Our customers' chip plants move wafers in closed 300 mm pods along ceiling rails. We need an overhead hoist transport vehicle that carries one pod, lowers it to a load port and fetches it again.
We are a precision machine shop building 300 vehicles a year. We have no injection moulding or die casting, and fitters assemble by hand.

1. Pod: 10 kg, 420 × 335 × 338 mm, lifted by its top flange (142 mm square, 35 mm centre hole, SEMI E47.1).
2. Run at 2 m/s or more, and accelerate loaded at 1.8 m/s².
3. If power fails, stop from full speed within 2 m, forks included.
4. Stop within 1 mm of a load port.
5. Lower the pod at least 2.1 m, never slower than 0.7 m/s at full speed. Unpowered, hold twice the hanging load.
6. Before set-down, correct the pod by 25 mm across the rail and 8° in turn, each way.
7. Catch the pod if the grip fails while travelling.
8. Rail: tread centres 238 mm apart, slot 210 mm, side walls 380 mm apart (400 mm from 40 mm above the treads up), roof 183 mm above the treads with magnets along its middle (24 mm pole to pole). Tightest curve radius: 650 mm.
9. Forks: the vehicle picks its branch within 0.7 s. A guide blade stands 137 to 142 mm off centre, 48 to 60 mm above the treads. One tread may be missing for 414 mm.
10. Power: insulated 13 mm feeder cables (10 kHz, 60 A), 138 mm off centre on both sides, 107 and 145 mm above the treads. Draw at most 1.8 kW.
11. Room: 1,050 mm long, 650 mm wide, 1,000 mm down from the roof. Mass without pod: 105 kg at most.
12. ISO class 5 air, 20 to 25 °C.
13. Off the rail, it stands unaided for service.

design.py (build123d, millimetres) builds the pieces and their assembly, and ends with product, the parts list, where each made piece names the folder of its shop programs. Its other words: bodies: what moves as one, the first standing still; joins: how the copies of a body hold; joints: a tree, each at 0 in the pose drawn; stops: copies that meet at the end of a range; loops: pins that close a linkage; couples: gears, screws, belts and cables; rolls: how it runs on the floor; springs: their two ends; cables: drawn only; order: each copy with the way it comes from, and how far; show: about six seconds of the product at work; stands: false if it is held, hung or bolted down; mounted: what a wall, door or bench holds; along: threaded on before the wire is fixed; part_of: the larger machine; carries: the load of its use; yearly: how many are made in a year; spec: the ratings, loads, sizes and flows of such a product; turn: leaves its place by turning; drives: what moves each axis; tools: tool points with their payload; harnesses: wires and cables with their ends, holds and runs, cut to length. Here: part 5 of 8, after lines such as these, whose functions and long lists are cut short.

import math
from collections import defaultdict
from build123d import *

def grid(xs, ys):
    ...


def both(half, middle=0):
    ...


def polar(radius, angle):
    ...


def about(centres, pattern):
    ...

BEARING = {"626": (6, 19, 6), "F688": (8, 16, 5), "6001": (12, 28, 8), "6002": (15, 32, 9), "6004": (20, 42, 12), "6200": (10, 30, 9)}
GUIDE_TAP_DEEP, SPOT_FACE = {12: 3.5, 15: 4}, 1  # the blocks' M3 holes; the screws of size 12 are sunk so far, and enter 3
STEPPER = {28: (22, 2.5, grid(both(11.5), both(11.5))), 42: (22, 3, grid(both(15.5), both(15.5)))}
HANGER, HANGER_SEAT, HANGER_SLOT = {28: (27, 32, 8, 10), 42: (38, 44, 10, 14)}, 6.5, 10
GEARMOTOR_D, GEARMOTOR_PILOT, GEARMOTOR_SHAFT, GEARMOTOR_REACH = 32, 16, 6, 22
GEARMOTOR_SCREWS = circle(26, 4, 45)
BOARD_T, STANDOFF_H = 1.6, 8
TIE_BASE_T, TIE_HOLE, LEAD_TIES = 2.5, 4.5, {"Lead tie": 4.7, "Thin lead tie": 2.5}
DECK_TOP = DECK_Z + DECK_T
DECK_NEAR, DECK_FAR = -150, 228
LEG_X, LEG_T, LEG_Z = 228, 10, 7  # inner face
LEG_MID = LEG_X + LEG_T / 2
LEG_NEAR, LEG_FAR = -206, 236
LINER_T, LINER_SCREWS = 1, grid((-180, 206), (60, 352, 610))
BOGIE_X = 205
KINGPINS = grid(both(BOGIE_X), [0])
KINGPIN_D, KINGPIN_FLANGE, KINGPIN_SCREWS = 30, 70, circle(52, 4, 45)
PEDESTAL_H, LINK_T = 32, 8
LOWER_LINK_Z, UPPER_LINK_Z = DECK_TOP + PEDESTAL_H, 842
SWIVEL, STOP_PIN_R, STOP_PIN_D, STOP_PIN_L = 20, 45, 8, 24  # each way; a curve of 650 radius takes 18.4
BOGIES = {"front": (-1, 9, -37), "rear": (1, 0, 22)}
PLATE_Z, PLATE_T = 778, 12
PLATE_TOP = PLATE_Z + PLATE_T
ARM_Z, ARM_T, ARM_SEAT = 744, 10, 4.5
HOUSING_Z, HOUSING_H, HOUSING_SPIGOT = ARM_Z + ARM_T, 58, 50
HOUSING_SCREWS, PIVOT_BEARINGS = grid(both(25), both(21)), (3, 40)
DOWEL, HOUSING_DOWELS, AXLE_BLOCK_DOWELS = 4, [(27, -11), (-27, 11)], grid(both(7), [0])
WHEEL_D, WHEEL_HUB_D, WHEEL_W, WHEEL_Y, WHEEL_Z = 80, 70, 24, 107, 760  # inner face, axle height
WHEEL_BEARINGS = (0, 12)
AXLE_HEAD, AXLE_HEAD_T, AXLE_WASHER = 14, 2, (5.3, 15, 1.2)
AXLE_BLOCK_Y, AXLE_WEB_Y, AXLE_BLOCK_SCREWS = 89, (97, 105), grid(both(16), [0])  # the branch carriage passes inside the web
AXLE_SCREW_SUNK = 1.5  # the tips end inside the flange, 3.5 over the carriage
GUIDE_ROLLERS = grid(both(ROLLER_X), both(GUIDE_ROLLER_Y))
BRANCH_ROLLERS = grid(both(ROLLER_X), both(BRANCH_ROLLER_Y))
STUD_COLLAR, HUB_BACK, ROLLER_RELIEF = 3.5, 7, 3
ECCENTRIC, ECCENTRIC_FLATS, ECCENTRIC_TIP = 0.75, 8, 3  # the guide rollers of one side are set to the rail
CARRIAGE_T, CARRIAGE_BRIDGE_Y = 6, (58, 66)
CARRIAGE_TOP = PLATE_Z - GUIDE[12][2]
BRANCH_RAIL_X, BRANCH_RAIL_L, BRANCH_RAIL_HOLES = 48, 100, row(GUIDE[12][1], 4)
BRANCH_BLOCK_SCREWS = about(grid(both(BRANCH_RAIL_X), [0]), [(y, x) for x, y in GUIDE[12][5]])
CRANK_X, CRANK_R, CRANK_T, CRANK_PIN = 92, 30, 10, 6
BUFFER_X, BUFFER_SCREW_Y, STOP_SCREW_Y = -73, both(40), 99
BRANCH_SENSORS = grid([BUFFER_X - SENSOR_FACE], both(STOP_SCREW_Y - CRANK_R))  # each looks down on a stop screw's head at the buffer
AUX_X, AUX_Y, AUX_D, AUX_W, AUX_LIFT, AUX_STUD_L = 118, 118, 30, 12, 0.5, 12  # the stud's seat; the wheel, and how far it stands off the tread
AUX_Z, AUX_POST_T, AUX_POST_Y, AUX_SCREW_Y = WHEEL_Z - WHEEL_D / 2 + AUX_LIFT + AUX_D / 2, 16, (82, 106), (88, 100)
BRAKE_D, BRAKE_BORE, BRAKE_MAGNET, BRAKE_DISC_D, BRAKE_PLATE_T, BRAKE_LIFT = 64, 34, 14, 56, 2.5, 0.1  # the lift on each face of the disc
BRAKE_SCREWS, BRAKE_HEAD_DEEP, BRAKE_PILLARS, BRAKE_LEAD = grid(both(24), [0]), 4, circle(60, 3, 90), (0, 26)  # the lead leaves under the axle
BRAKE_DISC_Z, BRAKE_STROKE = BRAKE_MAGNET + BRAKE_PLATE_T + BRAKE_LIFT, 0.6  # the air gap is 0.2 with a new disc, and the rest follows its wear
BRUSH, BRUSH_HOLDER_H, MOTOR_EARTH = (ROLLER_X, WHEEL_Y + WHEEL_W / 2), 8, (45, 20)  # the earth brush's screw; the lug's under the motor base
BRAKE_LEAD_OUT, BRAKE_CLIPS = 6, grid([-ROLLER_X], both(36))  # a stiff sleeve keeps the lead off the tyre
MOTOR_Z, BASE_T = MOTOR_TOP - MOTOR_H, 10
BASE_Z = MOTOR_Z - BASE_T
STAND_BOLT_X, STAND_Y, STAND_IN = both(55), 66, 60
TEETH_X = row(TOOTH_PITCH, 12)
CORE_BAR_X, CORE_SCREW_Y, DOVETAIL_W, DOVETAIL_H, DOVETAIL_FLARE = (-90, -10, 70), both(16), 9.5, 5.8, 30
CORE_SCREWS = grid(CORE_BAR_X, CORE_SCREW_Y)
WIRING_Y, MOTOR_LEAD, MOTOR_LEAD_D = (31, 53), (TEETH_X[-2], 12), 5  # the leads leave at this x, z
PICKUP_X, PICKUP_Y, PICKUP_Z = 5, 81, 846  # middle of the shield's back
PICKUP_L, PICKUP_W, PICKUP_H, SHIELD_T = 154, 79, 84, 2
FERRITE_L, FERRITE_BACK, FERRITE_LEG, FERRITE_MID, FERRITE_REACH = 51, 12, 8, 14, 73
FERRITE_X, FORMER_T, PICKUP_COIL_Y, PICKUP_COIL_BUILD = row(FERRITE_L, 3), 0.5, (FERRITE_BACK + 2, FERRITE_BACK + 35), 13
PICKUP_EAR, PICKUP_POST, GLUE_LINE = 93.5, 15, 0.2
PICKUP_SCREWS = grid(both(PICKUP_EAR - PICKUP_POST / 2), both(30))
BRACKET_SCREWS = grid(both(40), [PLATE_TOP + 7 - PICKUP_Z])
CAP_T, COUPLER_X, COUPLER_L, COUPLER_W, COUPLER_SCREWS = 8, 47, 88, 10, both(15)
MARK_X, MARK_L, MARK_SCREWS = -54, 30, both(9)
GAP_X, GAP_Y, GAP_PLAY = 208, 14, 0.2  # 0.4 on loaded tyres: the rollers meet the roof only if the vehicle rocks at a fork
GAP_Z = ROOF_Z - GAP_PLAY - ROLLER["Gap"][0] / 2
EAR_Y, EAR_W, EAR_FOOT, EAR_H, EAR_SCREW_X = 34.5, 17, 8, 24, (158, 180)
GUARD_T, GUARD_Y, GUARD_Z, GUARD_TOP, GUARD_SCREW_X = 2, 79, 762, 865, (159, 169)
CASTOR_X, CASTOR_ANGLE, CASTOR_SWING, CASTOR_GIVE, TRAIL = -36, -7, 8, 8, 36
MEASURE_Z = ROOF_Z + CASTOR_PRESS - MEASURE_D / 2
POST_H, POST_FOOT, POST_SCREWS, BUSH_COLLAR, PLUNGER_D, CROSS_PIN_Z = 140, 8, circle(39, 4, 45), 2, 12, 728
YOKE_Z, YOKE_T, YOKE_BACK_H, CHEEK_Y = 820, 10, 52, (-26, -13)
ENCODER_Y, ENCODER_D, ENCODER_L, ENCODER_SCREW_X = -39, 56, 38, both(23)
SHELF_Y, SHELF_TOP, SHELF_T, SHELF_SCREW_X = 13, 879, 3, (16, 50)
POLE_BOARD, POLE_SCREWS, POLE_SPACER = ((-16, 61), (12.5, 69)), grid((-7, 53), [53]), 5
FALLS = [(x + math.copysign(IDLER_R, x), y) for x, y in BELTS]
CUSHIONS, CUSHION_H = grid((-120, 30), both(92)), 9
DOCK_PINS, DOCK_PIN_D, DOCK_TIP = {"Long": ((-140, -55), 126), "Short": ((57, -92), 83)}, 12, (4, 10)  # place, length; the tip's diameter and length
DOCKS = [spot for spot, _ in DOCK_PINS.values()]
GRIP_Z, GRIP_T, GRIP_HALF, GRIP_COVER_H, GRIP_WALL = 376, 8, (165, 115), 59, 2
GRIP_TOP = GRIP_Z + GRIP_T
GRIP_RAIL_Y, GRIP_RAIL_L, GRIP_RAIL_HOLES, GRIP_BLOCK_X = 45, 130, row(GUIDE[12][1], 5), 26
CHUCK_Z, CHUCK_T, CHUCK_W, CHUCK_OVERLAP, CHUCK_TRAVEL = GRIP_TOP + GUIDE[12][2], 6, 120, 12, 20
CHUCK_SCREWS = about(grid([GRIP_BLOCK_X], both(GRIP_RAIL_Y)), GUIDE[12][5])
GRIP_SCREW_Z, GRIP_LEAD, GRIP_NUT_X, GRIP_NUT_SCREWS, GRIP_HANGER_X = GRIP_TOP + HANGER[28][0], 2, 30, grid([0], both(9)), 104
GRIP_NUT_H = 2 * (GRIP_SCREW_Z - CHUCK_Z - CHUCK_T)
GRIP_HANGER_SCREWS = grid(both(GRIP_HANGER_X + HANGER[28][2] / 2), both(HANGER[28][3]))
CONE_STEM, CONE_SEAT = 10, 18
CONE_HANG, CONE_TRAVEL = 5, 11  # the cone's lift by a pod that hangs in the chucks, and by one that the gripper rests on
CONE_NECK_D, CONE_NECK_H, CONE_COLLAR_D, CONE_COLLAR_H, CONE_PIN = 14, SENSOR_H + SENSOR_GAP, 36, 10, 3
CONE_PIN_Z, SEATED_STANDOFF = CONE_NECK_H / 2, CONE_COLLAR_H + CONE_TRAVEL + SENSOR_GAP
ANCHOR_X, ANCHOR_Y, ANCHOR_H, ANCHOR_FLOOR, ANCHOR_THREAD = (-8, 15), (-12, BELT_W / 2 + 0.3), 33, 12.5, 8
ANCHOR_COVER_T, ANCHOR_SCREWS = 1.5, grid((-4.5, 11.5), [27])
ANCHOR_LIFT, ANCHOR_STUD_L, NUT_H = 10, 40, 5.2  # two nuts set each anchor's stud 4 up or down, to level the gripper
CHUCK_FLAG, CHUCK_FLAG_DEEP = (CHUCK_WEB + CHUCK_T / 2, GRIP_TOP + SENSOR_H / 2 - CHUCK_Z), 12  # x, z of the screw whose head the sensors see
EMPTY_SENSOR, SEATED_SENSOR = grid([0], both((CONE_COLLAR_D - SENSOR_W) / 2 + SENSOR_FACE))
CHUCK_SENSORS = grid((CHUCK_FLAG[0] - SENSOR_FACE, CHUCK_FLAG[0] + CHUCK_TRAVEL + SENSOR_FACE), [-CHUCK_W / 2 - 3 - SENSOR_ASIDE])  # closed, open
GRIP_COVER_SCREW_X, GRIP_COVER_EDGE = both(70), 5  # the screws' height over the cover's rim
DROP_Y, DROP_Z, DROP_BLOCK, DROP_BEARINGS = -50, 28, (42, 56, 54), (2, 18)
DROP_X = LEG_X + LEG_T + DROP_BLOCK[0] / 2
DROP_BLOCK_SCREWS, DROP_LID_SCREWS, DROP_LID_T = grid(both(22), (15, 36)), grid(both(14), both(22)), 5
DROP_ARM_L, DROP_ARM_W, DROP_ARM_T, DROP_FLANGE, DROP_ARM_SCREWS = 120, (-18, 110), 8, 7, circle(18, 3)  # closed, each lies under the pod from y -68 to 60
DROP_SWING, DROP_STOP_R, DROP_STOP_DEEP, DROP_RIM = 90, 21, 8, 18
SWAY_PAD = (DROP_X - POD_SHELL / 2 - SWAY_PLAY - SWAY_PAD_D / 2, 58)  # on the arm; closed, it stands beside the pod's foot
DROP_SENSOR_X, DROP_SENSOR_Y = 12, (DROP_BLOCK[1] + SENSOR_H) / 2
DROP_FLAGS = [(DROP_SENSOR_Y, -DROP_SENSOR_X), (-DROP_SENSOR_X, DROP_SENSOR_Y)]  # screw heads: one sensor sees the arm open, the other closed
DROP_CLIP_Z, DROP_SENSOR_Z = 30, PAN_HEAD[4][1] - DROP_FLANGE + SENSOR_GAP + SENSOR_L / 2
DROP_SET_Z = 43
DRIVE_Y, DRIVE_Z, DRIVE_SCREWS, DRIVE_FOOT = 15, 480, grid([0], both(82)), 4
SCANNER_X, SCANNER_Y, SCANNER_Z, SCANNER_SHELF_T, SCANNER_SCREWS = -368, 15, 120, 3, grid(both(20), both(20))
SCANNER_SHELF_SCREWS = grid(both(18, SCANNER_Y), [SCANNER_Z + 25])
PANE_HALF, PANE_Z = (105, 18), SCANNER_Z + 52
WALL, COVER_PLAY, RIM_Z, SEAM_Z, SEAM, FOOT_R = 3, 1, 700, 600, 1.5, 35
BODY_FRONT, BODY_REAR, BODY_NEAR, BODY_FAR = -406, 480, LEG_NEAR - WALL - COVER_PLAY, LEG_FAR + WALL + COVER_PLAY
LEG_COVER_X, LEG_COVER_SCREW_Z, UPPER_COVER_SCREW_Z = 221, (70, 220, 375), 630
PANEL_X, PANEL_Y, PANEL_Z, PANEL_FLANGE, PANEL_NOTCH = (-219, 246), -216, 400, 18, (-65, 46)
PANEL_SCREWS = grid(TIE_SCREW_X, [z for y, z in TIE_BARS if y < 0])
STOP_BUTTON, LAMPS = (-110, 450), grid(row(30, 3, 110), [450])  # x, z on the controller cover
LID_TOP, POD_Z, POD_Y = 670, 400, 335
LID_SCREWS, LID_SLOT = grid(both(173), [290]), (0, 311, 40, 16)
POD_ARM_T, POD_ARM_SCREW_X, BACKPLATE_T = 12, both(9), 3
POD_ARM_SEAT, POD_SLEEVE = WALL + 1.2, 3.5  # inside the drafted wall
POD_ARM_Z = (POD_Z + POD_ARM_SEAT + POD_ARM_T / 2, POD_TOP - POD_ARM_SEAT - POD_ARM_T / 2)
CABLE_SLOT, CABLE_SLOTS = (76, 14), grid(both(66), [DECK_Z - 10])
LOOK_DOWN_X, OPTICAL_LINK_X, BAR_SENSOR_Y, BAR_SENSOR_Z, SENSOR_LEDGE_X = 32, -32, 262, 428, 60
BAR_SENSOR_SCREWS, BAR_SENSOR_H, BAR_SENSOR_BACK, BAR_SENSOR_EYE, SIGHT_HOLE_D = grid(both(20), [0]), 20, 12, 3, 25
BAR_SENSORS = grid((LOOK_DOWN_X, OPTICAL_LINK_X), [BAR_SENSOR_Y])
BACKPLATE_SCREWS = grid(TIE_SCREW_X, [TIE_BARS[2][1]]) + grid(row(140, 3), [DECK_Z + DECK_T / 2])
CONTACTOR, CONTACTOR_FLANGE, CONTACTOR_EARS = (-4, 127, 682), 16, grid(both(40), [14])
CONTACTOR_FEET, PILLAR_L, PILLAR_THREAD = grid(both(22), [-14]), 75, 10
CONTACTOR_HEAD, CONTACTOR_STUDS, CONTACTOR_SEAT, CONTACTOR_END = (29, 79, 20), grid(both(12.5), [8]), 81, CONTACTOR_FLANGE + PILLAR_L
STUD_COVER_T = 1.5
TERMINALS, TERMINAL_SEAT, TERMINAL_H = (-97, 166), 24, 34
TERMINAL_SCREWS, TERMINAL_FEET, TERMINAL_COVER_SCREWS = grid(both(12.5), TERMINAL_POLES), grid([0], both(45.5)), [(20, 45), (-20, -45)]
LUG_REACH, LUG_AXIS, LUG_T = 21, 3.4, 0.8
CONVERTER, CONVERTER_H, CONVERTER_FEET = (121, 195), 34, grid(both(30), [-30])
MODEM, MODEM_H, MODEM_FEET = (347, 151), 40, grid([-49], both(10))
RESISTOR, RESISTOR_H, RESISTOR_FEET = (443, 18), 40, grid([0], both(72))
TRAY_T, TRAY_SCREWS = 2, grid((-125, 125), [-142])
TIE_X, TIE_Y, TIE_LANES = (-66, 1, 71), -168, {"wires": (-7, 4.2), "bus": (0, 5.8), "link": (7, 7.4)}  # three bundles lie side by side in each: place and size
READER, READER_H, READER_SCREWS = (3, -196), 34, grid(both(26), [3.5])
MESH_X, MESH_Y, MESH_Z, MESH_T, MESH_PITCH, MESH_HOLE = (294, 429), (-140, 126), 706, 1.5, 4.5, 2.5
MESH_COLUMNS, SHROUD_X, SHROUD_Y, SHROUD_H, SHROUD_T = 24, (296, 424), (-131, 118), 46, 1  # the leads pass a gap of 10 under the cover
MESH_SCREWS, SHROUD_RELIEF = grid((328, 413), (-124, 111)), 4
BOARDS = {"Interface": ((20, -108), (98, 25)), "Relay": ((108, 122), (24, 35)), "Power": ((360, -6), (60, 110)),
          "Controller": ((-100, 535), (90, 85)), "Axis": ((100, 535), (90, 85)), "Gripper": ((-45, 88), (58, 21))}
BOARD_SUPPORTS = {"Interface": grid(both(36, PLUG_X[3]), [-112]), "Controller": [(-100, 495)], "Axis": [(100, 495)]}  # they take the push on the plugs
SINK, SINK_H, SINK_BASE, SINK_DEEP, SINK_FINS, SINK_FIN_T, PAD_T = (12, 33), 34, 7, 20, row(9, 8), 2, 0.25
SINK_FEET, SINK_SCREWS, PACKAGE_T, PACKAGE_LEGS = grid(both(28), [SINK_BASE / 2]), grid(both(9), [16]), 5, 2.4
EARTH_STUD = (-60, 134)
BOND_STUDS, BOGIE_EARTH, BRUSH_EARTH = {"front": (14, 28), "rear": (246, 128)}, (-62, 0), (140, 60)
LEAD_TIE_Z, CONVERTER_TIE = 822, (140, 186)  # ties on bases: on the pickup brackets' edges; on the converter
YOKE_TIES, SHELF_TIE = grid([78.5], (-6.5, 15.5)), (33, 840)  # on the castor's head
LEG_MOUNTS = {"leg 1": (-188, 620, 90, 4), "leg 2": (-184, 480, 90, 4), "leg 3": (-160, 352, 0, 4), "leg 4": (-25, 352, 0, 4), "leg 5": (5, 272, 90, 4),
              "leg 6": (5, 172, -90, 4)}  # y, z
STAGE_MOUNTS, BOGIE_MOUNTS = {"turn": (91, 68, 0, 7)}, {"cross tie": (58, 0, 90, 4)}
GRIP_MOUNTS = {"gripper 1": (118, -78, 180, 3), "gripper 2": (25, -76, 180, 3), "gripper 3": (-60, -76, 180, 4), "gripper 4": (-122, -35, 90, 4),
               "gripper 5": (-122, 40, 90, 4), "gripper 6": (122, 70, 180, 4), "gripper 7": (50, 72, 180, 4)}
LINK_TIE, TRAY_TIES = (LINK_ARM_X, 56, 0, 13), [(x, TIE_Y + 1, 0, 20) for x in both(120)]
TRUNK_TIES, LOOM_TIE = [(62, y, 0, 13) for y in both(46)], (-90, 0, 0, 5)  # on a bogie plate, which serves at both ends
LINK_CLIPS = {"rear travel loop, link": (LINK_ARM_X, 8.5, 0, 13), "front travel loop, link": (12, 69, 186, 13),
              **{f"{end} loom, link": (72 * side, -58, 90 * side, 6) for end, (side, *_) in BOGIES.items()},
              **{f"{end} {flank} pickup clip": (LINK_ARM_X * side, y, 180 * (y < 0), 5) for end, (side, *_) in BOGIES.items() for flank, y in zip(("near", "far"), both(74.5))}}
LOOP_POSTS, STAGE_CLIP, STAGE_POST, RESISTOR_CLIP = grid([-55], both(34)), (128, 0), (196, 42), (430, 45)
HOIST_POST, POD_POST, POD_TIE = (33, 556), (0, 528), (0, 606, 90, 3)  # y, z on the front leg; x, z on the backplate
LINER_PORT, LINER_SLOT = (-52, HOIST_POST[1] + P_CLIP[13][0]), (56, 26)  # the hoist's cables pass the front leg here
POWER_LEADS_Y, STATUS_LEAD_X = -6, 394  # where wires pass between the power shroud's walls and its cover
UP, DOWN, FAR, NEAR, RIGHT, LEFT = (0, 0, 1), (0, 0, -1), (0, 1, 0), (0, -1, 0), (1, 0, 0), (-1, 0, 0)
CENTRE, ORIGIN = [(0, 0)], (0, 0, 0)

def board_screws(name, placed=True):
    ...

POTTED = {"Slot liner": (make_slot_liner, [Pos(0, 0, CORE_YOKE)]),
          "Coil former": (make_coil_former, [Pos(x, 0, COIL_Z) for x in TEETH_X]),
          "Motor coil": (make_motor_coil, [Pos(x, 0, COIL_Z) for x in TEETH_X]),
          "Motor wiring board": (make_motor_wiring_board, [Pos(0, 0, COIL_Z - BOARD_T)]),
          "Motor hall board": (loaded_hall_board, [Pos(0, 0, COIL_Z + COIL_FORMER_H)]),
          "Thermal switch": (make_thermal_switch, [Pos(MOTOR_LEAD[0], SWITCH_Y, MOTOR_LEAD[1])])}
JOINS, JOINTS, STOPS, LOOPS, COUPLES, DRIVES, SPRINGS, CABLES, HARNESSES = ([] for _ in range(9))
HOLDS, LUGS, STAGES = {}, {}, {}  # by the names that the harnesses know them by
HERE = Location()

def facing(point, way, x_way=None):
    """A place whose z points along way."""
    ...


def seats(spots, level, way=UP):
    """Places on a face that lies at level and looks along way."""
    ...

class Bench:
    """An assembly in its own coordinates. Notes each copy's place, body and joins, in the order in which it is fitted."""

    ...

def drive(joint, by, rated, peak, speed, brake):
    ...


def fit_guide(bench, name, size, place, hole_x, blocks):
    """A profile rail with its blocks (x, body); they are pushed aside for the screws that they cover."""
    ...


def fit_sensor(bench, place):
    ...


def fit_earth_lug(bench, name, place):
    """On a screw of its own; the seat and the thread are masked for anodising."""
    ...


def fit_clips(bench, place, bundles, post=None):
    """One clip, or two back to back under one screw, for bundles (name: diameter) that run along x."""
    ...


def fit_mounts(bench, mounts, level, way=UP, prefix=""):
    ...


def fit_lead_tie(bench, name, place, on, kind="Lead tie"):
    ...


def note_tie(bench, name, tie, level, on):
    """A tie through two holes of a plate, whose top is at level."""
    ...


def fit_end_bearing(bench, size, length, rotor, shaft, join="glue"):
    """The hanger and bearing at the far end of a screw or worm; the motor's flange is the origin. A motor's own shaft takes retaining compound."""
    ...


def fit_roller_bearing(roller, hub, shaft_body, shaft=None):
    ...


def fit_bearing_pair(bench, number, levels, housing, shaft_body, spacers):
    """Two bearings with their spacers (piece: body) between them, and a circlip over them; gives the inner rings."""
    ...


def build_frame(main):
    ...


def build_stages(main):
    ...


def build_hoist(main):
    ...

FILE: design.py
def build_gripper(main):
    hand = main.aside("gripper")
    plate = hand.put("Gripper plate", Pos(0, 0, GRIP_Z))
    fit_sensor(hand, facing((*EMPTY_SENSOR, GRIP_TOP), UP, FAR))
    spring = hand.put("Cone spring", Pos(0, 0, GRIP_Z - CONE_SEAT), DOWN)
    cone = hand.put("Centring cone", Pos(0, 0, GRIP_Z), DOWN, body="cone")
    collar = hand.put("Cone collar", Pos(0, 0, GRIP_TOP), travel=20, body="cone")
    hand.put("Cone pin", facing((-CONE_NECK_D / 2, 0, GRIP_TOP + CONE_PIN_Z), RIGHT), travel=30, body="cone", press=collar)
    for y in both(GRIP_RAIL_Y):
        fit_guide(hand, "Chuck", 12, Pos(0, y, GRIP_TOP), GRIP_RAIL_HOLES, [(-GRIP_BLOCK_X, "front chuck"), (GRIP_BLOCK_X, "rear chuck")])
    hand.put("Sensor standoff", Pos(*SEATED_SENSOR, GRIP_TOP))
    fit_sensor(hand, facing((*SEATED_SENSOR, GRIP_TOP + SEATED_STANDOFF), UP, FAR))
    sides = [hand.within(Pos(0, 0, CHUCK_Z) * Rot(0, 0, turn), body) for turn, body in ((0, "rear chuck"), (180, "front chuck"))]
    chucks = []
    for side in sides:
        chucks.append(side.copy("Chuck"))
        side.steps.append({"put": chucks[-1:], "path": [side.way((15, 0, 0)), side.way((0, 0, 70))]})
        side.screws("M3x8", CHUCK_SCREWS, CHUCK_T - SPOT_FACE)
    sides[0].screws("M3x10", [CHUCK_FLAG], -CHUCK_W / 2, NEAR)
    for spot in CHUCK_SENSORS:
        fit_sensor(hand, Pos(*spot, GRIP_TOP))

    flange = GRIP_HANGER_X + HANGER[28][2]
    feed = hand.aside(frame=facing((flange, 0, GRIP_SCREW_Z), LEFT, DOWN))
    on_screw = [("Grip nut", facing((0, 0, flange + x), LEFT, UP), side.body) for x, side in zip(both(GRIP_NUT_X), sides)]
    case, screw, *nuts = feed.unit(UP, ("Grip motor case",), ("Grip screw", HERE, "grip screw"), *on_screw)  # sold with both nuts on
    feed.steps.append({"put": [feed.copy("Motor hanger 28")], "path": [feed.way((0, 0, 5)), feed.way((40, 0, 0))]})
    feed.screws("M2.5x10", STEPPER[28][2], HANGER_SEAT)
    fit_end_bearing(feed, 28, flange + GRIP_HANGER_X, "grip screw", screw)
    hand.mount("grip drive", feed, UP)
    hand.screws("M4x16", GRIP_HANGER_SCREWS, GRIP_Z, DOWN)
    for side in sides:
        side.screws("M3x20", about([(GRIP_NUT_X, 0)], GRIP_NUT_SCREWS), CHUCK_T + GRIP_NUT_H)

    for k, spot in enumerate(FALLS):
        anchor = hand.aside(frame=Pos(*spot, GRIP_TOP + ANCHOR_LIFT))
        anchor.put("Belt anchor")
        anchor.screws(f"M6x{ANCHOR_STUD_L}", CENTRE, ANCHOR_THREAD - ANCHOR_STUD_L, DOWN, "Set")
        anchor.put("Nut M6", Pos(0, 0, -ANCHOR_LIFT), DOWN)
        anchor.put("Belt end", come=FAR, travel=20)
        anchor.put("Belt wedge", come=FAR, travel=20)
        anchor.put("Anchor cover", Pos(0, ANCHOR_Y[1]), FAR, 20)
        anchor.screws("M3x8", ANCHOR_SCREWS, ANCHOR_Y[1] + ANCHOR_COVER_T, FAR)
        hand.mount(f"anchor {k + 1}", anchor, UP)
    hand.put_all("Nut M6", seats(FALLS, GRIP_Z, DOWN))
    hand.put_all("Cushion post", seats(CUSHIONS, GRIP_TOP))
    for kind, (spot, _) in DOCK_PINS.items():
        hand.put(f"{kind} dock pin", Pos(*spot, GRIP_TOP))
    hand.screws("M5x16", CUSHIONS + DOCKS, GRIP_Z, DOWN)
    fit_mounts(hand, GRIP_MOUNTS, GRIP_TOP)
    fit_board(hand, "Gripper", GRIP_TOP)
    hand.wire("gripper")
    hand.put("Gripper cover", Pos(0, 0, GRIP_Z + GRIP_T / 2 - GRIP_COVER_EDGE), travel=150)
    for sign in both(1):
        hand.screws("M3x10", grid(GRIP_COVER_SCREW_X, [GRIP_Z + GRIP_T / 2]), sign * (GRIP_HALF[1] + GRIP_WALL + COVER_PLAY), (0, sign, 0), "Pan",
                    sleeved=GRIP_WALL + COVER_PLAY)
    main.mount("gripper", hand, DOWN, 450)

    main.joint("grip", "slide", "gripper", (GRIP_BLOCK_X, 0, CHUCK_Z), RIGHT, (0, CHUCK_TRAVEL), "rear chuck")
    main.joint("grip screw", "hinge", "gripper", (0, 0, GRIP_SCREW_Z), RIGHT)
    main.joint("front chuck", "slide", "gripper", (-GRIP_BLOCK_X, 0, CHUCK_Z), LEFT, (0, CHUCK_TRAVEL))
    main.joint("cone", "slide", "gripper", (0, 0, GRIP_Z), UP, (0, CONE_TRAVEL))
    STOPS.extend([{"joint": "cone", "at": 0, "between": [collar, plate]}, {"joint": "cone", "at": CONE_TRAVEL, "between": [cone, plate]}])
    STOPS.extend({"joint": joint, "at": at, "between": [chuck, plate]} for joint, chuck in zip(("grip", "front chuck"), chucks) for at in (0, CHUCK_TRAVEL))
    COUPLES.append({"follows": "grip screw", "drive": "grip", "ratio": -360 / GRIP_LEAD, "between": [screw, nuts[0]], "unit": True})
    COUPLES.append({"follows": "front chuck", "drive": "grip screw", "ratio": -GRIP_LEAD / 360, "between": [nuts[1], screw], "unit": True})
    SPRINGS.append({"copy": spring, "from": ["cone", [0, 0, GRIP_Z - CONE_SEAT]], "to": ["gripper", [0, 0, GRIP_Z]]})
    drive("grip", [case, screw], 100, 130, 20, True)  # 0.1 N m for both chucks; the lead of 2 locks itself in place of a brake


def fit_board(bench, name, level, way=UP, load=None):
    """On its stand-offs; load fits the parts that go on it first."""
    bench.put_all("Board standoff", seats(board_screws(name), level, way))
    for seat in seats(BOARD_SUPPORTS.get(name, ()), level, way):
        bench.put("Board support", seat, way, 15, glue="Deck-1" if way == UP else "Controller backplate-1")
    loaded = bench.aside(frame=seats([BOARDS[name][0]], level + STANDOFF_H, way)[0])
    board = loaded.put(f"{name} board")
    if load:
        load(loaded, board)
    bench.mount(f"{name.lower()} board", loaded, way, 60)
    bench.screws("M3x6", board_screws(name), level + STANDOFF_H + BOARD_T, way, "Pan")


def load_power_board(bench, board):
    sink = bench.aside(frame=Pos(*SINK, BOARD_T + POLE_SPACER))
    sink.put("Heat sink")
    for piece, (x, z) in zip(("Shunt transistor", "Link diode"), SINK_SCREWS):
        sink.put("Insulating pad", Pos(x, 0, z), NEAR, 10)
        sink.put(piece, Pos(x, -PAD_T, z), NEAR, 20, solder=board)
    sink.screws("M3x12", SINK_SCREWS, -PAD_T - PACKAGE_T, NEAR)
    bench.put_all("Heat sink spacer", seats(about([SINK], SINK_FEET), BOARD_T))
    bench.mount("heat sink", sink, UP, 40)
    bench.screws("M3x12", about([SINK], SINK_FEET), 0, DOWN)

def build_legs(main):
    for end, side, servo in (("front", -1, "Hoist"), ("rear", 1, "Travel")):
        out, inward, body, face = (side, 0, 0), (-side, 0, 0), f"{end} guard", side * (LEG_X + LEG_T)
        guard, top = main.aside(frame=Pos(side * DROP_X, DROP_Y, DROP_Z)), DROP_BLOCK[2] + DROP_LID_T
        housing = guard.put("Drop guard block")
        pin = guard.put("Guard stop pin", facing((0, DROP_STOP_R, DROP_STOP_DEEP), DOWN), press=housing)
        fit_bearing_pair(guard, "6001", DROP_BEARINGS, housing, body, {"Drop guard spacer": guard.body, "Drop guard sleeve": body})
        for x in both(DROP_SENSOR_X):
            fit_sensor(guard, facing((x, DROP_BLOCK[1] / 2, DROP_SENSOR_Z), FAR, UP))
        arm = guard.within(Rot(0, 0, 90), body)
        arm.put("Drop guard shaft", come=DOWN)
        arm.put("Wheel spacer", Pos(0, 0, DROP_CLIP_Z - WHEEL_BEARINGS[1]))  # the same ring lifts the clip out of the bore
        arm.put("Retaining clip", Pos(0, 0, DROP_CLIP_Z) * Rot(0, 0, 90), NEAR, 40)
        blade = arm.aside(frame=Pos(0, 0, -DROP_FLANGE))
        flap = blade.put("Drop guard arm", Rot(180, 0, 0) if side > 0 else Pos(0, 0, -DROP_ARM_T))
        blade.put("Sway pad", Pos(SWAY_PAD[0], -side * SWAY_PAD[1]))
        blade.screws("M4x8", [(x, -side * y) for x, y in DROP_FLAGS], 0, kind="Pan")
        arm.mount(f"{body} arm", blade, DOWN)
        arm.screws("M4x12", DROP_ARM_SCREWS, -DROP_FLANGE - DROP_ARM_T, DOWN)
        lid = guard.aside()
        lid.put("Drop guard motor plate", Pos(0, 0, DROP_BLOCK[2]))
        motor = lid.unit(UP, ("Gear motor case", facing((0, 0, top), DOWN, NEAR)), ("Gear motor shaft", facing((0, 0, top), DOWN), body))
        lid.screws("M3x10", GEARMOTOR_SCREWS, DROP_BLOCK[2], DOWN)
        guard.mount(f"{body} motor", lid, UP)
        guard.screws("M4x12", DROP_LID_SCREWS, top)
        arm.put("Set screw M4x6", facing((0, GEARMOTOR_SHAFT / 2 + 5.5, DROP_SET_Z), FAR), travel=20)
        main.mount(body, guard, out)
        main.screws("M5x50", about([(DROP_Y, DROP_Z)], DROP_BLOCK_SCREWS), face + side * DROP_BLOCK[0], out)
        guard.joint(body, "hinge", "frame", ORIGIN, (0, 0, side), (0, DROP_SWING))
        STOPS.extend({"joint": body, "at": at, "between": [flap, pin]} for at in (0, DROP_SWING))
        drive(body, motor, 1.2, 3, 180, False)

        fit_mounts(main, LEG_MOUNTS, face, out, f"{end} ")
        main.put(f"{servo} servo drive", facing((face, DRIVE_Y, DRIVE_Z), out))
        main.screws("M5x12", about([(DRIVE_Y, DRIVE_Z)], DRIVE_SCREWS), face + side * DRIVE_FOOT, out)
        main.put("Leg liner", Pos(side * (LEG_X - LINER_T / 2), 0), DOWN, 640)
        main.screws("M4x10", LINER_SCREWS, side * (LEG_X - LINER_T), inward, "Button")
    main.put("Liner grommet", Pos(-LEG_X, *LINER_PORT) * Rot(0, 0, -90), RIGHT, 10, snap="Leg liner-1")
    fit_clips(main, facing((LINER_T - LEG_X, *HOIST_POST), RIGHT), {"hoist loop, leg": 13}, "Short")

    scanner = main.within(Pos(SCANNER_X, SCANNER_Y, SCANNER_Z))
    scanner.put("Scanner shelf", come=LEFT)
    main.screws("M4x12", SCANNER_SHELF_SCREWS, -LEG_X - LEG_T - SCANNER_SHELF_T, LEFT)
    scanner.put("Obstacle scanner")
    scanner.screws("M3x8", SCANNER_SCREWS, -SCANNER_SHELF_T, DOWN, "Pan")


def build_deck(main):
    main.put_all("Pedestal", seats(KINGPINS, DECK_TOP), 200)
    link = main.put("Lower link", Pos(0, 0, LOWER_LINK_Z), travel=200)
    main.screws("M6x60", about(KINGPINS, KINGPIN_SCREWS), LOWER_LINK_Z + LINK_T)
    for name, spot, turn in (("deck earth", EARTH_STUD, -90), ("front bond", BOND_STUDS["front"], 0), ("rear bond", BOND_STUDS["rear"], -90)):
        fit_earth_lug(main, name, Pos(*spot, DECK_TOP) * Rot(0, 0, turn))

    switch = main.within(Pos(*CONTACTOR[:2], DECK_TOP))
    switch.put("Contactor bracket")
    switch.screws("M4x10", CONTACTOR_FEET, 2)
    switch = main.within(Pos(*CONTACTOR))
    switch.put("Contactor")
    switch.screws("M4x25", CONTACTOR_EARS, -2, NEAR)
    for piece, place in zip(("Contactor pillar", "Lock nut M4"), seats(CONTACTOR_EARS, CONTACTOR_FLANGE, FAR)):
        switch.put(piece, place, travel=10)
    LUGS["contactor feed"], LUGS["contactor load"] = switch.put_all("Ring lug", [facing((x, CONTACTOR_SEAT, z), FAR, (x, 0, 0)) for x, z in CONTACTOR_STUDS])
    switch.screws("M4x8", CONTACTOR_STUDS, CONTACTOR_SEAT + LUG_T, FAR, "Pan")
    switch.put("Contactor cover", come=FAR, travel=30)
    switch.screws("M4x8", CONTACTOR_EARS[:1], CONTACTOR_END + STUD_COVER_T, FAR, "Pan")

    strip = main.within(Pos(*TERMINALS, DECK_TOP))
    strip.put("Terminal block")
    strip.put("Terminal marker", Pos(0, 0, TERMINAL_H - 1))
    strip.screws("M4x35", TERMINAL_FEET, TERMINAL_H - 7)
    lugs = strip.put_all("Ring lug", [Pos(x, y, TERMINAL_SEAT) * Rot(0, 0, 180 * (x < 0)) for x, y in TERMINAL_SCREWS])
    LUGS.update(zip([f"{side} {pole}" for side in ("left", "right") for pole in ("earth", "minus", "switched", "plus")], lugs))
    strip.screws("M4x8", TERMINAL_SCREWS, TERMINAL_SEAT + LUG_T, kind="Pan")
    strip.put("Terminal cover", Pos(0, 0, TERMINAL_H))
    strip.screws("M3x8", TERMINAL_COVER_SCREWS, TERMINAL_H + 1.5, kind="Pan")

    for piece, spot, feet in (("Converter", CONVERTER, CONVERTER_FEET), ("Modem", MODEM, MODEM_FEET), ("Braking resistor", RESISTOR, RESISTOR_FEET)):
        main.put(piece, Pos(*spot, DECK_TOP))
        main.screws("M4x10", about([spot], feet), DECK_TOP + 2)
    fit_lead_tie(main, "converter tie", Pos(*CONVERTER_TIE, DECK_TOP + CONVERTER_H), "Converter-1")
    fit_board(main, "Interface", DECK_TOP)
    fit_board(main, "Relay", DECK_TOP)
    for name, (x, y, heading, bundle) in LINK_CLIPS.items():
        fit_clips(main, Pos(x, y, LOWER_LINK_Z + LINK_T) * Rot(0, 0, heading), {name: bundle})
    note_tie(main, "link tie", LINK_TIE, LOWER_LINK_Z + LINK_T, link)
    shroud = main.put("Power shroud", Pos(0, 0, DECK_TOP))
    main.put("Long edge strip", Pos(SHROUD_X[0] + SHROUD_T / 2, POWER_LEADS_Y, DECK_TOP + SHROUD_H) * Rot(0, 0, 90), travel=15, glue=shroud)
    main.put("Short edge strip", Pos(STATUS_LEAD_X, SHROUD_Y[1] - SHROUD_T / 2, DECK_TOP + SHROUD_H), travel=15, glue=shroud)
    main.put_all("Cover pillar", seats(MESH_SCREWS, DECK_TOP + SHROUD_T))
    fit_board(main, "Power", DECK_TOP, load=load_power_board)

    tray = main.aside(frame=Pos(0, 0, DECK_TOP))
    sheet = tray.put("Harness tray")
    tray.put("Barcode reader", Pos(*READER, TRAY_T))
    tray.screws("M3x8", about([READER], READER_SCREWS), 0, DOWN, "Pan")
    ties = tray.put_all("Harness tie", seats(grid(TIE_X, [TIE_Y]), TRAY_T), glue=sheet)
    for lane, (aside, bore) in TIE_LANES.items():
        for k, (x, tie) in enumerate(zip(TIE_X, ties)):
            tray.hold(f"{lane} {k + 1}", (x, TIE_Y + aside, TRAY_T + TIE_BASE_T + bore / 2), by=tie)
        for end, (x, *_) in zip(BOGIES, TRAY_TIES):
            tray.hold(f"{end} {lane}", (x, TIE_Y + aside, TRAY_T + bore / 2), tie=sheet)
    main.mount("harness tray", tray, UP)
    main.screws("M4x10", TRAY_SCREWS, DECK_TOP + TRAY_T)


def build_controller(main):
    back, face = main.aside(), DECK_FAR + BACKPLATE_T
    plate = back.put("Controller backplate", Pos(0, DECK_FAR))
    for x, z in CABLE_SLOTS:
        back.put("Slot grommet", Pos(x, DECK_FAR, z), FAR, 10, snap=plate)
    for x, z in grid([x for x, _ in LID_SCREWS], POD_ARM_Z):
        back.put("Controller cover arm", Pos(x, face, z), FAR)
        back.screws("M4x12", about([(x, z)], grid(POD_ARM_SCREW_X, [0])), DECK_FAR, NEAR)
    fit_board(back, "Controller", face, FAR)
    fit_board(back, "Axis", face, FAR)
    fit_clips(back, facing((POD_POST[0], face, POD_POST[1]), FAR, DOWN), {"optical link clip": 8, "look-down clip": 3}, "Long")
    back.hold("look-down tie", (POD_TIE[0], face + POD_TIE[3] / 2, POD_TIE[1]), DOWN, tie=plate)
    for piece, spot in zip(("Look-down sensor", "Optical link"), BAR_SENSORS):
        back.put(piece, Pos(*spot, BAR_SENSOR_Z), DOWN)
    back.screws("M3x25", about(BAR_SENSORS, BAR_SENSOR_SCREWS), BAR_SENSOR_Z - BAR_SENSOR_H, DOWN)
    main.mount("controller", back, FAR)
    main.screws("M4x12", BACKPLATE_SCREWS, face, FAR)
    main.wire("body")


def build_covers(main):
    front = main.aside()
    shell = front.put("Front cover")
    front.put("Scanner window", facing((BODY_FRONT + WALL, SCANNER_Y, PANE_Z), RIGHT), travel=200, glue=shell)
    main.mount("front cover", front, LEFT, 250)
    main.put("Rear cover", come=RIGHT, travel=280)
    main.put("Upper cover", Pos(0, 0, SEAM_Z), travel=260)
    for level, way in ((BODY_NEAR, NEAR), (BODY_FAR, FAR)):
        main.screws("M4x12", grid(both(LEG_MID), (*LEG_COVER_SCREW_Z, UPPER_COVER_SCREW_Z)), level, way, "Button", sleeved=WALL + COVER_PLAY)
    main.put("Side panel", Pos(0, PANEL_Y, RIM_Z), NEAR)
    main.screws("M4x12", PANEL_SCREWS, LEG_NEAR - WALL, NEAR, "Button", sleeved=WALL)

    pod = main.aside()
    pod.put("Controller cover", Pos(0, BODY_FAR, POD_Z))
    for piece, spots in (("Stop button", [STOP_BUTTON]), ("Status lamp", LAMPS)):
        pod.put_all(piece, seats(spots, POD_Y, FAR))
        pod.put_all(f"{piece} nut", seats(spots, POD_Y - WALL, NEAR))
    main.mount("controller cover", pod, FAR)
    main.screws("M5x12", LID_SCREWS, POD_Z + POD_ARM_SEAT - POD_SLEEVE, DOWN, "Button", sleeved=POD_SLEEVE)
    main.put("Controller lid", Pos(0, BODY_FAR, LID_TOP))
    main.screws("M5x12", LID_SCREWS, LID_TOP - POD_ARM_SEAT, kind="Button", sleeved=WALL)
    mesh = main.aside(frame=Pos(0, 0, MESH_Z))
    sheet = mesh.put("Perforated cover")
    mesh.put("Cover edge strip", Pos(MESH_X[0], POWER_LEADS_Y, MESH_T / 2) * Rot(0, -90, 0) * Rot(0, 0, 90), travel=15, glue=sheet)
    main.mount("perforated cover", mesh, UP, 60)
    main.screws("M3x6", MESH_SCREWS, MESH_Z + MESH_T, kind="Pan")


def build_roller(bench, kind, name, place, shaft=None, come=UP):
    """A tyred hub on one ball bearing, pushed on its stud or axle."""
    roller = bench.aside(name, place)
    hub = roller.put(f"{kind} roller hub")
    roller.put(f"{kind} roller tyre", overmould=hub)
    fit_roller_bearing(roller, hub, bench.body, shaft)
    bench.mount(name, roller, come)
    roller.joint(name, "hinge", bench.body, ORIGIN, UP)


def build_stud_roller(bench, kind, name, place, come, eccentric=False):
    roller, width = bench.aside(frame=place * Pos(-ECCENTRIC * eccentric, 0)), BEARING["6200"][2]
    build_roller(roller, kind, name, Pos(0, 0, STUD_COLLAR + width / 2), roller.put("Eccentric stud" if eccentric else "Roller stud"))
    roller.put("Retaining clip", Pos(0, 0, STUD_COLLAR + width), LEFT, 40)
    bench.mount(f"{name} on its stud", roller, come, 30)


def bogie_frame(end):
    side, swivel, _ = BOGIES[end]
    return Pos(side * BOGIE_X, 0) * Rot(0, 0, swivel + 180 * (side < 0))


def flank(end, y):
    """The side of the vehicle on which a place of a bogie lies."""
    return "far" if y * BOGIES[end][0] > 0 else "near"


def build_branch_gear(bogie, end):
    angle, slide, crank_body = BOGIES[end][2], f"{end} branch carriage", f"{end} branch"
    shift = polar(CRANK_R, angle)[1]
    for x in both(BRANCH_RAIL_X):
        fit_guide(bogie, "Branch", 12, facing((x, 0, PLATE_Z), DOWN, FAR), BRANCH_RAIL_HOLES, [(shift, slide)])
    flange = (CRANK_X, 0, PLATE_TOP)
    motor = bogie.unit(UP, ("Gear motor case", facing(flange, DOWN)), ("Gear motor shaft", facing(flange, DOWN, (*polar(1, angle), 0)), crank_body))
    bogie.screws("M3x12", about([flange[:2]], GEARMOTOR_SCREWS), PLATE_Z + 4, DOWN)
    crank = bogie.within(Pos(CRANK_X, 0, CARRIAGE_TOP + 2) * Rot(0, 0, angle), crank_body)
    arm = crank.put("Branch crank", come=DOWN)
    crank.put("Set screw M4x6", facing((-8.5, 0, CRANK_T / 2), LEFT), travel=10)
    crank.put("Crank pin", Pos(CRANK_R, 0, -2 - CARRIAGE_T), DOWN, press=arm)
    buffer = bogie.put("Branch buffer", Pos(BUFFER_X, 0, PLATE_Z), DOWN)
    bogie.screws("M4x20", grid([BUFFER_X], BUFFER_SCREW_Y), PLATE_TOP)
    for spot in BRANCH_SENSORS:
        fit_sensor(bogie, facing((*spot, PLATE_Z), DOWN))

    on_blocks = Pos(0, shift, CARRIAGE_TOP)
    carriage = bogie.aside(slide, on_blocks)
    carriage.put("Branch carriage")
    for k, place in enumerate(seats(BRANCH_ROLLERS, 0)):
        build_stud_roller(carriage, "Branch", f"{end} branch roller {k + 1}", place, UP)
    carriage.screws("M6x12", BRANCH_ROLLERS, -CARRIAGE_T, DOWN, "Button")
    heads = carriage.screws("M5x6", grid([BUFFER_X], both(STOP_SCREW_Y)), 0)
    bogie.mount(slide, carriage, DOWN)
    bogie.within(on_blocks, slide).screws("M3x8", BRANCH_BLOCK_SCREWS, SPOT_FACE - CARRIAGE_T, DOWN)

    bogie.joint(crank_body, "hinge", bogie.body, flange, UP, both(90, -angle))
    bogie.joint(slide, "slide", bogie.body, (0, shift, CARRIAGE_TOP), FAR, both(CRANK_R, -shift))
    STOPS.extend({"joint": slide, "at": at, "between": [head, buffer]} for at, head in zip(both(CRANK_R, -shift), heads[::-1]))
    LOOPS.append({"between": [slide, crank_body], "type": "slot", "at": crank.point(CRANK_R, 0, -5), "axis": list(UP), "along": bogie.way(RIGHT)})
    drive(crank_body, motor, 1.2, 3, 360, False)


def fit_auxiliary_wheel(side, name):
    seat = facing((0, AUX_Y, AUX_Z), FAR)
    side.put("Auxiliary wheel post", Pos(0, 0, PLATE_Z), DOWN)
    side.screws("M5x20", grid([0], AUX_SCREW_Y), PLATE_TOP)
    side.unit(FAR, ("Auxiliary wheel stud", seat), ("Auxiliary wheel", seat, name))
    side.joint(name, "hinge", side.body, (0, AUX_Y + AUX_W / 2, AUX_Z), FAR)


def build_bogie(main, end):
    bogie = main.aside(f"{end} bogie", bogie_frame(end))
    plate = bogie.put("Bogie plate", Pos(0, 0, PLATE_Z))
    housing = bogie.put("Pivot housing", Pos(0, 0, HOUSING_Z), DOWN)
    bogie.put_all("Dowel", seats(HOUSING_DOWELS[:1], PLATE_Z - 8), press=housing)
    bogie.screws("M5x20", HOUSING_SCREWS, PLATE_TOP)
    fit_bearing_pair(bogie.within(Pos(0, 0, HOUSING_Z)), "6004", PIVOT_BEARINGS, housing, "frame", {"Pivot spacer": bogie.body, "Kingpin spacer": "frame"})
    build_branch_gear(bogie, end)

    for k, turn in enumerate((0, 180)):
        side, axle = bogie.within(Rot(0, 0, turn)), facing((0, WHEEL_Y, WHEEL_Z), FAR)
        stub = side.aside()
        carrier = stub.put("Axle block", Pos(0, AXLE_BLOCK_Y, WHEEL_Z))
        stub.put("Wheel axle", axle, NEAR, press=carrier)
        brake, seat = f"{end} brake {k + 1}", facing((0, AXLE_WEB_Y[1], WHEEL_Z), FAR)
        *magnet, _ = stub.unit(FAR, ("Wheel brake case", seat), ("Wheel brake armature", seat, brake), ("Wheel brake disc", seat, f"{end} wheel {k + 1}"))
        stub.screws("M4x10", about([(0, WHEEL_Z)], BRAKE_SCREWS), AXLE_WEB_Y[0] + BRAKE_HEAD_DEEP, NEAR)
        side.joint(brake, "slide", bogie.body, (0, AXLE_WEB_Y[1] + BRAKE_MAGNET, WHEEL_Z), FAR, (0, BRAKE_STROKE))
        drive(brake, magnet, 130, 180, 20, True)
        side.mount(f"{end} axle {k + 1}", stub, FAR)
        side.put_all("Dowel", seats(about([(0, AXLE_BLOCK_Y)], AXLE_BLOCK_DOWELS), PLATE_Z - 8), press=carrier)
        side.screws("M6x20", about([(0, AXLE_BLOCK_Y)], AXLE_BLOCK_SCREWS), PLATE_TOP - AXLE_SCREW_SUNK)
        wheel = side.aside(f"{end} wheel {k + 1}", axle)
        hub = wheel.put("Wheel hub")
        wheel.put("Wheel tyre", overmould=hub)
        wheel.bearing("6001", Pos(0, 0, WHEEL_BEARINGS[0]), DOWN, hub, bogie.body)
        wheel.put("Wheel spacer", body=bogie.body)
        wheel.bearing("6001", Pos(0, 0, WHEEL_BEARINGS[1]), UP, hub, bogie.body)
        side.mount(wheel.body, wheel, FAR)
        ring = WHEEL_BEARINGS[1] + BEARING["6001"][2]
        side.within(axle).put("Axle washer", Pos(0, 0, ring))
        side.within(axle).screws("M5x12", CENTRE, ring + AXLE_WASHER[2], kind="Button")
        wheel.joint(wheel.body, "hinge", bogie.body, (0, 0, WHEEL_W / 2), UP)
        fit_auxiliary_wheel(bogie.within(Pos(AUX_X, 0) * Rot(0, 0, turn)), f"{end} auxiliary wheel {k + 1}")

    guides = bogie.aside(frame=Pos(0, 0, ARM_Z))
    guides.put("Guide frame")
    for spot, along in zip(BRAKE_CLIPS, (RIGHT, LEFT)):
        fit_clips(guides, facing((*spot, 0), DOWN, along), {f"{end} {flank(end, spot[1])} brake clip": 3})
    for k, place in enumerate(seats(GUIDE_ROLLERS, 0, DOWN)):
        build_stud_roller(guides, "Guide", f"{end} guide roller {k + 1}", place, DOWN, eccentric=guides.point(*place.position)[1] < 0)
    guides.screws("M6x12", GUIDE_ROLLERS, ARM_SEAT)
    guides.put("Earth brush", Pos(*BRUSH), DOWN)
    guides.screws("M4x16", [BRUSH], -BRUSH_HOLDER_H, DOWN)
    bogie.mount(f"{end} guide frame", guides, DOWN)
    bogie.put_all("Dowel", seats(HOUSING_DOWELS, HOUSING_Z + 8, DOWN), press=housing)
    bogie.screws("M5x20", HOUSING_SCREWS, ARM_Z, DOWN)

    bogie.put("Nose guard", Pos(0, 0, PLATE_Z + PLATE_T / 2), RIGHT)
    for sign in both(1):
        bogie.screws("M4x10", grid(GUARD_SCREW_X, [PLATE_Z + PLATE_T / 2]), sign * GUARD_Y, (0, sign, 0), "Button")
    for (x, y), turn in zip(LOOP_POSTS, (180, 0)):
        loop = {f"{end} travel loop, bogie": 13} if flank(end, y) == "far" else {f"{end} loom, bogie": 6}
        fit_clips(bogie, Pos(x, y, PLATE_TOP) * Rot(0, 0, turn), loop, "Long")
    fit_earth_lug(bogie, f"{end} bogie earth", Pos(*BOGIE_EARTH, PLATE_TOP) * Rot(0, 0, 90 * BOGIES[end][0]))
    fit_earth_lug(bogie, f"{end} brush earth", facing((*BRUSH_EARTH, PLATE_Z), DOWN, LEFT))
    for name, tie in (("trunk", TRUNK_TIES[BOGIES[end][0] > 0]), ("loom", LOOM_TIE)):
        note_tie(bogie, f"{end} {name} tie", tie, PLATE_TOP, plate)
    fit_mounts(bogie, BOGIE_MOUNTS, PLATE_TOP, UP, f"{end} ")
    bogie.wire(f"{end} bogie")
    main.mount(bogie.body, bogie, UP, 150)
    main.within(bogie.frame).put("Kingpin collar", Pos(0, 0, HOUSING_Z))
    main.within(bogie.frame).put("Kingpin locknut", Pos(0, 0, HOUSING_Z + HOUSING_H))
    bogie.joint(f"{end} swivel", "hinge", "frame", (0, 0, PLATE_Z), UP, both(SWIVEL, -BOGIES[end][1]), bogie.body)


def build_wound_core(bench):
    """Gives the copies that the resin is poured round."""
    places = {piece: spots for piece, (_, spots) in POTTED.items()}
    core = bench.put("Motor core")
    for x in CORE_BAR_X:
        bench.put("Core bar", Pos(x, 0), FAR)
    liner = bench.put("Slot liner", *places["Slot liner"], glue=core)
    formers = bench.put_all("Coil former", places["Coil former"], glue=core)
    coils = bench.put_all("Motor coil", places["Motor coil"])
    board = bench.put("Motor wiring board", *places["Motor wiring board"], DOWN)
    switch = bench.put("Thermal switch", *places["Thermal switch"], NEAR, glue=coils[TEETH_X.index(MOTOR_LEAD[0])])
    hall = bench.put("Motor hall board", *places["Motor hall board"], glue=formers[TEETH_X.index(MOTOR_LEAD[0])])
    for coil, former in zip(coils, formers):
        JOINS.extend([[coil, former, "glue"], [coil, board, "solder"]])
    return [core, liner, *formers, *coils, board, switch, hall]


def build_linear_motor(main, end):
    bogie = main.within(bogie_frame(end), f"{end} bogie")
    motor = bogie.aside()
    base = motor.put("Motor base", Pos(0, 0, BASE_Z))
    pin = motor.put("Swivel stop pin", Pos(-STOP_PIN_R, 0, MOTOR_Z - STOP_PIN_L), DOWN, press=base)
    primary = motor.aside(frame=Pos(0, 0, MOTOR_Z))
    inserts = build_wound_core(primary)
    motor.mount(f"{end} primary", primary, UP)
    motor.screws("M5x10", CORE_SCREWS, BASE_Z + 5.5, DOWN)
    resin, = motor.form("Motor potting", [Pos(0, 0, MOTOR_Z)], "poured", glue=base)
    JOINS.extend([resin, insert, "overmould"] for insert in inserts)
    fit_earth_lug(motor, f"{end} motor earth", facing((*MOTOR_EARTH, BASE_Z), DOWN))

    rollers, half = motor.aside(frame=facing((GAP_X, 0, GAP_Z), FAR)), BEARING["6200"][2] / 2
    rollers.put("Gap axle")
    rollers.put("Gap middle spacer")
    for k, turn in enumerate((0, 180)):
        side = rollers.within(Rot(0, turn, 0))
        build_roller(side, "Gap", f"{end} gap roller {k + 1}", Pos(0, 0, GAP_Y))
        side.put("Gap side spacer", Pos(0, 0, GAP_Y + half))
    ears = Bench(bogie.body, bogie.frame, rollers.steps)
    for sign in both(1):
        ears.put("Roller ear", Pos(GAP_X, sign * EAR_Y, MOTOR_Z), (0, sign, 0))
    ears.screws("M4x6", grid([GAP_X], both(EAR_Y)), GAP_Z + BEARING["6200"][0] / 2 + 6, kind="Set")
    motor.mount(f"{end} gap rollers", rollers, UP)
    motor.screws("M6x20", grid(EAR_SCREW_X, both(EAR_Y)), MOTOR_Z + EAR_FOOT, washer=6)

    bogie.put_all("Motor stand", [Rot(0, 0, turn) * Pos(0, STAND_Y, PLATE_TOP) for turn in (0, 180)], 100)
    bogie.mount(f"{end} linear motor", motor, UP)
    bogie.screws("M6x90", grid(STAND_BOLT_X, both(STAND_Y)), MOTOR_Z)
    STOPS.extend({"joint": f"{end} swivel", "at": at, "between": [pin, "Upper link-1"]} for at in both(SWIVEL, -BOGIES[end][1]))

def build_pickups(main, end):
    for k, turn in enumerate((0, 180)):
        side = main.within(bogie_frame(end) * Pos(PICKUP_X, 0, PICKUP_Z) * Rot(turn, 0, 0) * Pos(0, PICKUP_Y), f"{end} bogie")
        upright = side.within(Rot(0, turn, 0))
        bracket = upright.put("Pickup bracket", come=UP, travel=120)
        upright.screws("M5x16", BRACKET_SCREWS, 0, FAR)
        pickup = side.aside()
        shield = pickup.put("Pickup shield")
        cores = [pickup.put("Pickup ferrite", Pos(x, 0), FAR, 100, glue=shield) for x in FERRITE_X]
        former = pickup.put("Pickup former", come=FAR, travel=100, glue=cores[1])
        pickup.put("Pickup coil", come=FAR, travel=100, glue=former)
        pickup.put("Pickup cap", Pos(0, FERRITE_REACH), FAR)
        pickup.screws("M4x80", grid(FERRITE_X, [0]), 0, NEAR)
        carried = [("Signal coupler", COUPLER_X, COUPLER_SCREWS)] + [("Mark sensor", MARK_X, MARK_SCREWS)] * (side.way(FAR)[1] < 0)
        for piece, x, screws in carried:
            pickup.put(piece, Pos(x, FERRITE_REACH + CAP_T), FAR)
            pickup.screws("M3x16", about([(x, 0)], grid(screws, [0])), FERRITE_REACH + CAP_T + COUPLER_W, FAR)
        side.mount(f"{end} pickup {k + 1}", pickup, FAR)
        side.screws("M6x10", PICKUP_SCREWS, SHIELD_T, FAR, washer=6)
        for lead, way, kind in zip(("pickup", "coupler"), (LEFT, RIGHT), LEAD_TIES):
            seat = facing((way[0] * PICKUP_EAR, -3, (LEAD_TIE_Z - PICKUP_Z) * side.way(UP)[2]), way, UP)
            fit_lead_tie(side, f"{end} {flank(end, 1 - 2 * k)} {lead} tie", seat, bracket, kind)


CASTOR_FRAME = Pos(CASTOR_X, 0) * Rot(0, 0, CASTOR_ANGLE)


def build_castor(main):
    head = main.aside("castor", CASTOR_FRAME)
    yoke = head.put("Castor yoke", Pos(0, 0, YOKE_Z))
    plunger = head.put("Castor plunger", Pos(0, 0, YOKE_Z), DOWN)
    head.screws("M6x20", CENTRE, YOKE_Z + YOKE_T)
    line = head.within(facing((TRAIL, 0, MEASURE_Z), NEAR))
    outer, inner, flange = -CHEEK_Y[0], -CHEEK_Y[1], -ENCODER_Y
    # Each inner ring is pressed on while the axle's bare end stands on the anvil; a feeler of 0.05 under the second flange leaves the end play
    spindle = line.aside()
    axle = spindle.put("Measuring axle", body="measuring wheel")
    spindle.bearing("F688", Pos(0, 0, inner), UP, None, "measuring wheel", axle)
    line.mount("measuring axle", spindle, DOWN)
    line.bearing("F688", facing((0, 0, outer), DOWN), UP, None, "measuring wheel", axle)
    line.put_all("Encoder spacer", seats(grid(ENCODER_SCREW_X, [0]), outer))
    encoder = line.aside()
    _, shaft = encoder.unit(UP, ("Encoder case", facing((0, 0, flange), DOWN)), ("Encoder shaft", Pos(0, 0, flange - 6), "measuring wheel"))
    coupling = encoder.put("Encoder coupling", Pos(0, 0, outer), DOWN, body="measuring wheel", clamp=shaft)
    JOINS.append([axle, coupling, "clamp"])
    line.mount("encoder", encoder, UP)
    line.screws("M3x25", grid(ENCODER_SCREW_X, [0]), inner + 5, DOWN)
    wheel = line.aside("measuring wheel")
    hub = wheel.put("Measuring hub", glue=axle)
    wheel.put("Measuring tyre", overmould=hub)
    line.mount("measuring wheel", wheel, DOWN)
    shelf = head.put("Pole board shelf", Pos(0, 0, SHELF_TOP), FAR)
    head.screws("M4x10", grid(SHELF_SCREW_X, [YOKE_Z + YOKE_T / 2]), SHELF_Y + SHELF_T, FAR)
    head.put_all("Pole board spacer", seats(POLE_SCREWS, SHELF_TOP))
    head.put("Pole sensor board", Pos(0, 0, SHELF_TOP + POLE_SPACER))
    head.screws("M3x10", POLE_SCREWS, SHELF_TOP + POLE_SPACER + BOARD_T, kind="Pan", washer=3)
    for k, spot in enumerate(YOKE_TIES):
        fit_lead_tie(head, f"yoke {k + 1}", facing((*spot, YOKE_Z + YOKE_BACK_H), UP, FAR), yoke)
    fit_lead_tie(head, "shelf tie", facing((SHELF_TIE[0], SHELF_Y + SHELF_T, SHELF_TIE[1]), FAR, UP), shelf)

    foot, top = main.within(Pos(CASTOR_X, 0, DECK_TOP)), POST_H + BUSH_COLLAR
    post = foot.put("Castor post", travel=220)
    foot.screws("M4x16", POST_SCREWS, POST_FOOT)
    foot.put("Castor bush", Pos(0, 0, POST_H), press=post)
    spring = foot.put("Castor spring", Pos(0, 0, top))
    main.put("Upper link", Pos(0, 0, UPPER_LINK_Z))
    main.screws("M6x20", KINGPINS, UPPER_LINK_Z + LINK_T)
    main.mount("castor", head, UP, 160)
    pin = main.within(CASTOR_FRAME, "castor").put("Castor pin", facing((-6, 0, CROSS_PIN_Z), RIGHT), travel=30, press=plunger)

    head.joint("castor", "turn-slide", "frame", (0, 0, DECK_TOP + POST_H), UP, {"slide": [-CASTOR_GIVE, 0], "turn": both(CASTOR_SWING, -CASTOR_ANGLE)})
    wheel.joint("measuring wheel", "hinge", "castor", ORIGIN, UP)
    STOPS.extend({"joint": "castor.slide", "at": at, "between": [pin, post]} for at in (-CASTOR_GIVE, 0))
    SPRINGS.append({"copy": spring, "from": ["frame", foot.point(0, 0, top)], "to": ["castor", head.point(0, 0, YOKE_Z)]})


VEHICLE = Bench("frame")
for build in (build_frame, build_stages, build_hoist, build_gripper, build_legs, build_deck, build_controller, build_covers):
    build(VEHICLE)
for bogie_end in BOGIES:
    build_bogie(VEHICLE, bogie_end)
build_castor(VEHICLE)
for bogie_end in BOGIES:
    build_linear_motor(VEHICLE, bogie_end)
    build_pickups(VEHICLE, bogie_end)
VEHICLE.wire("last")
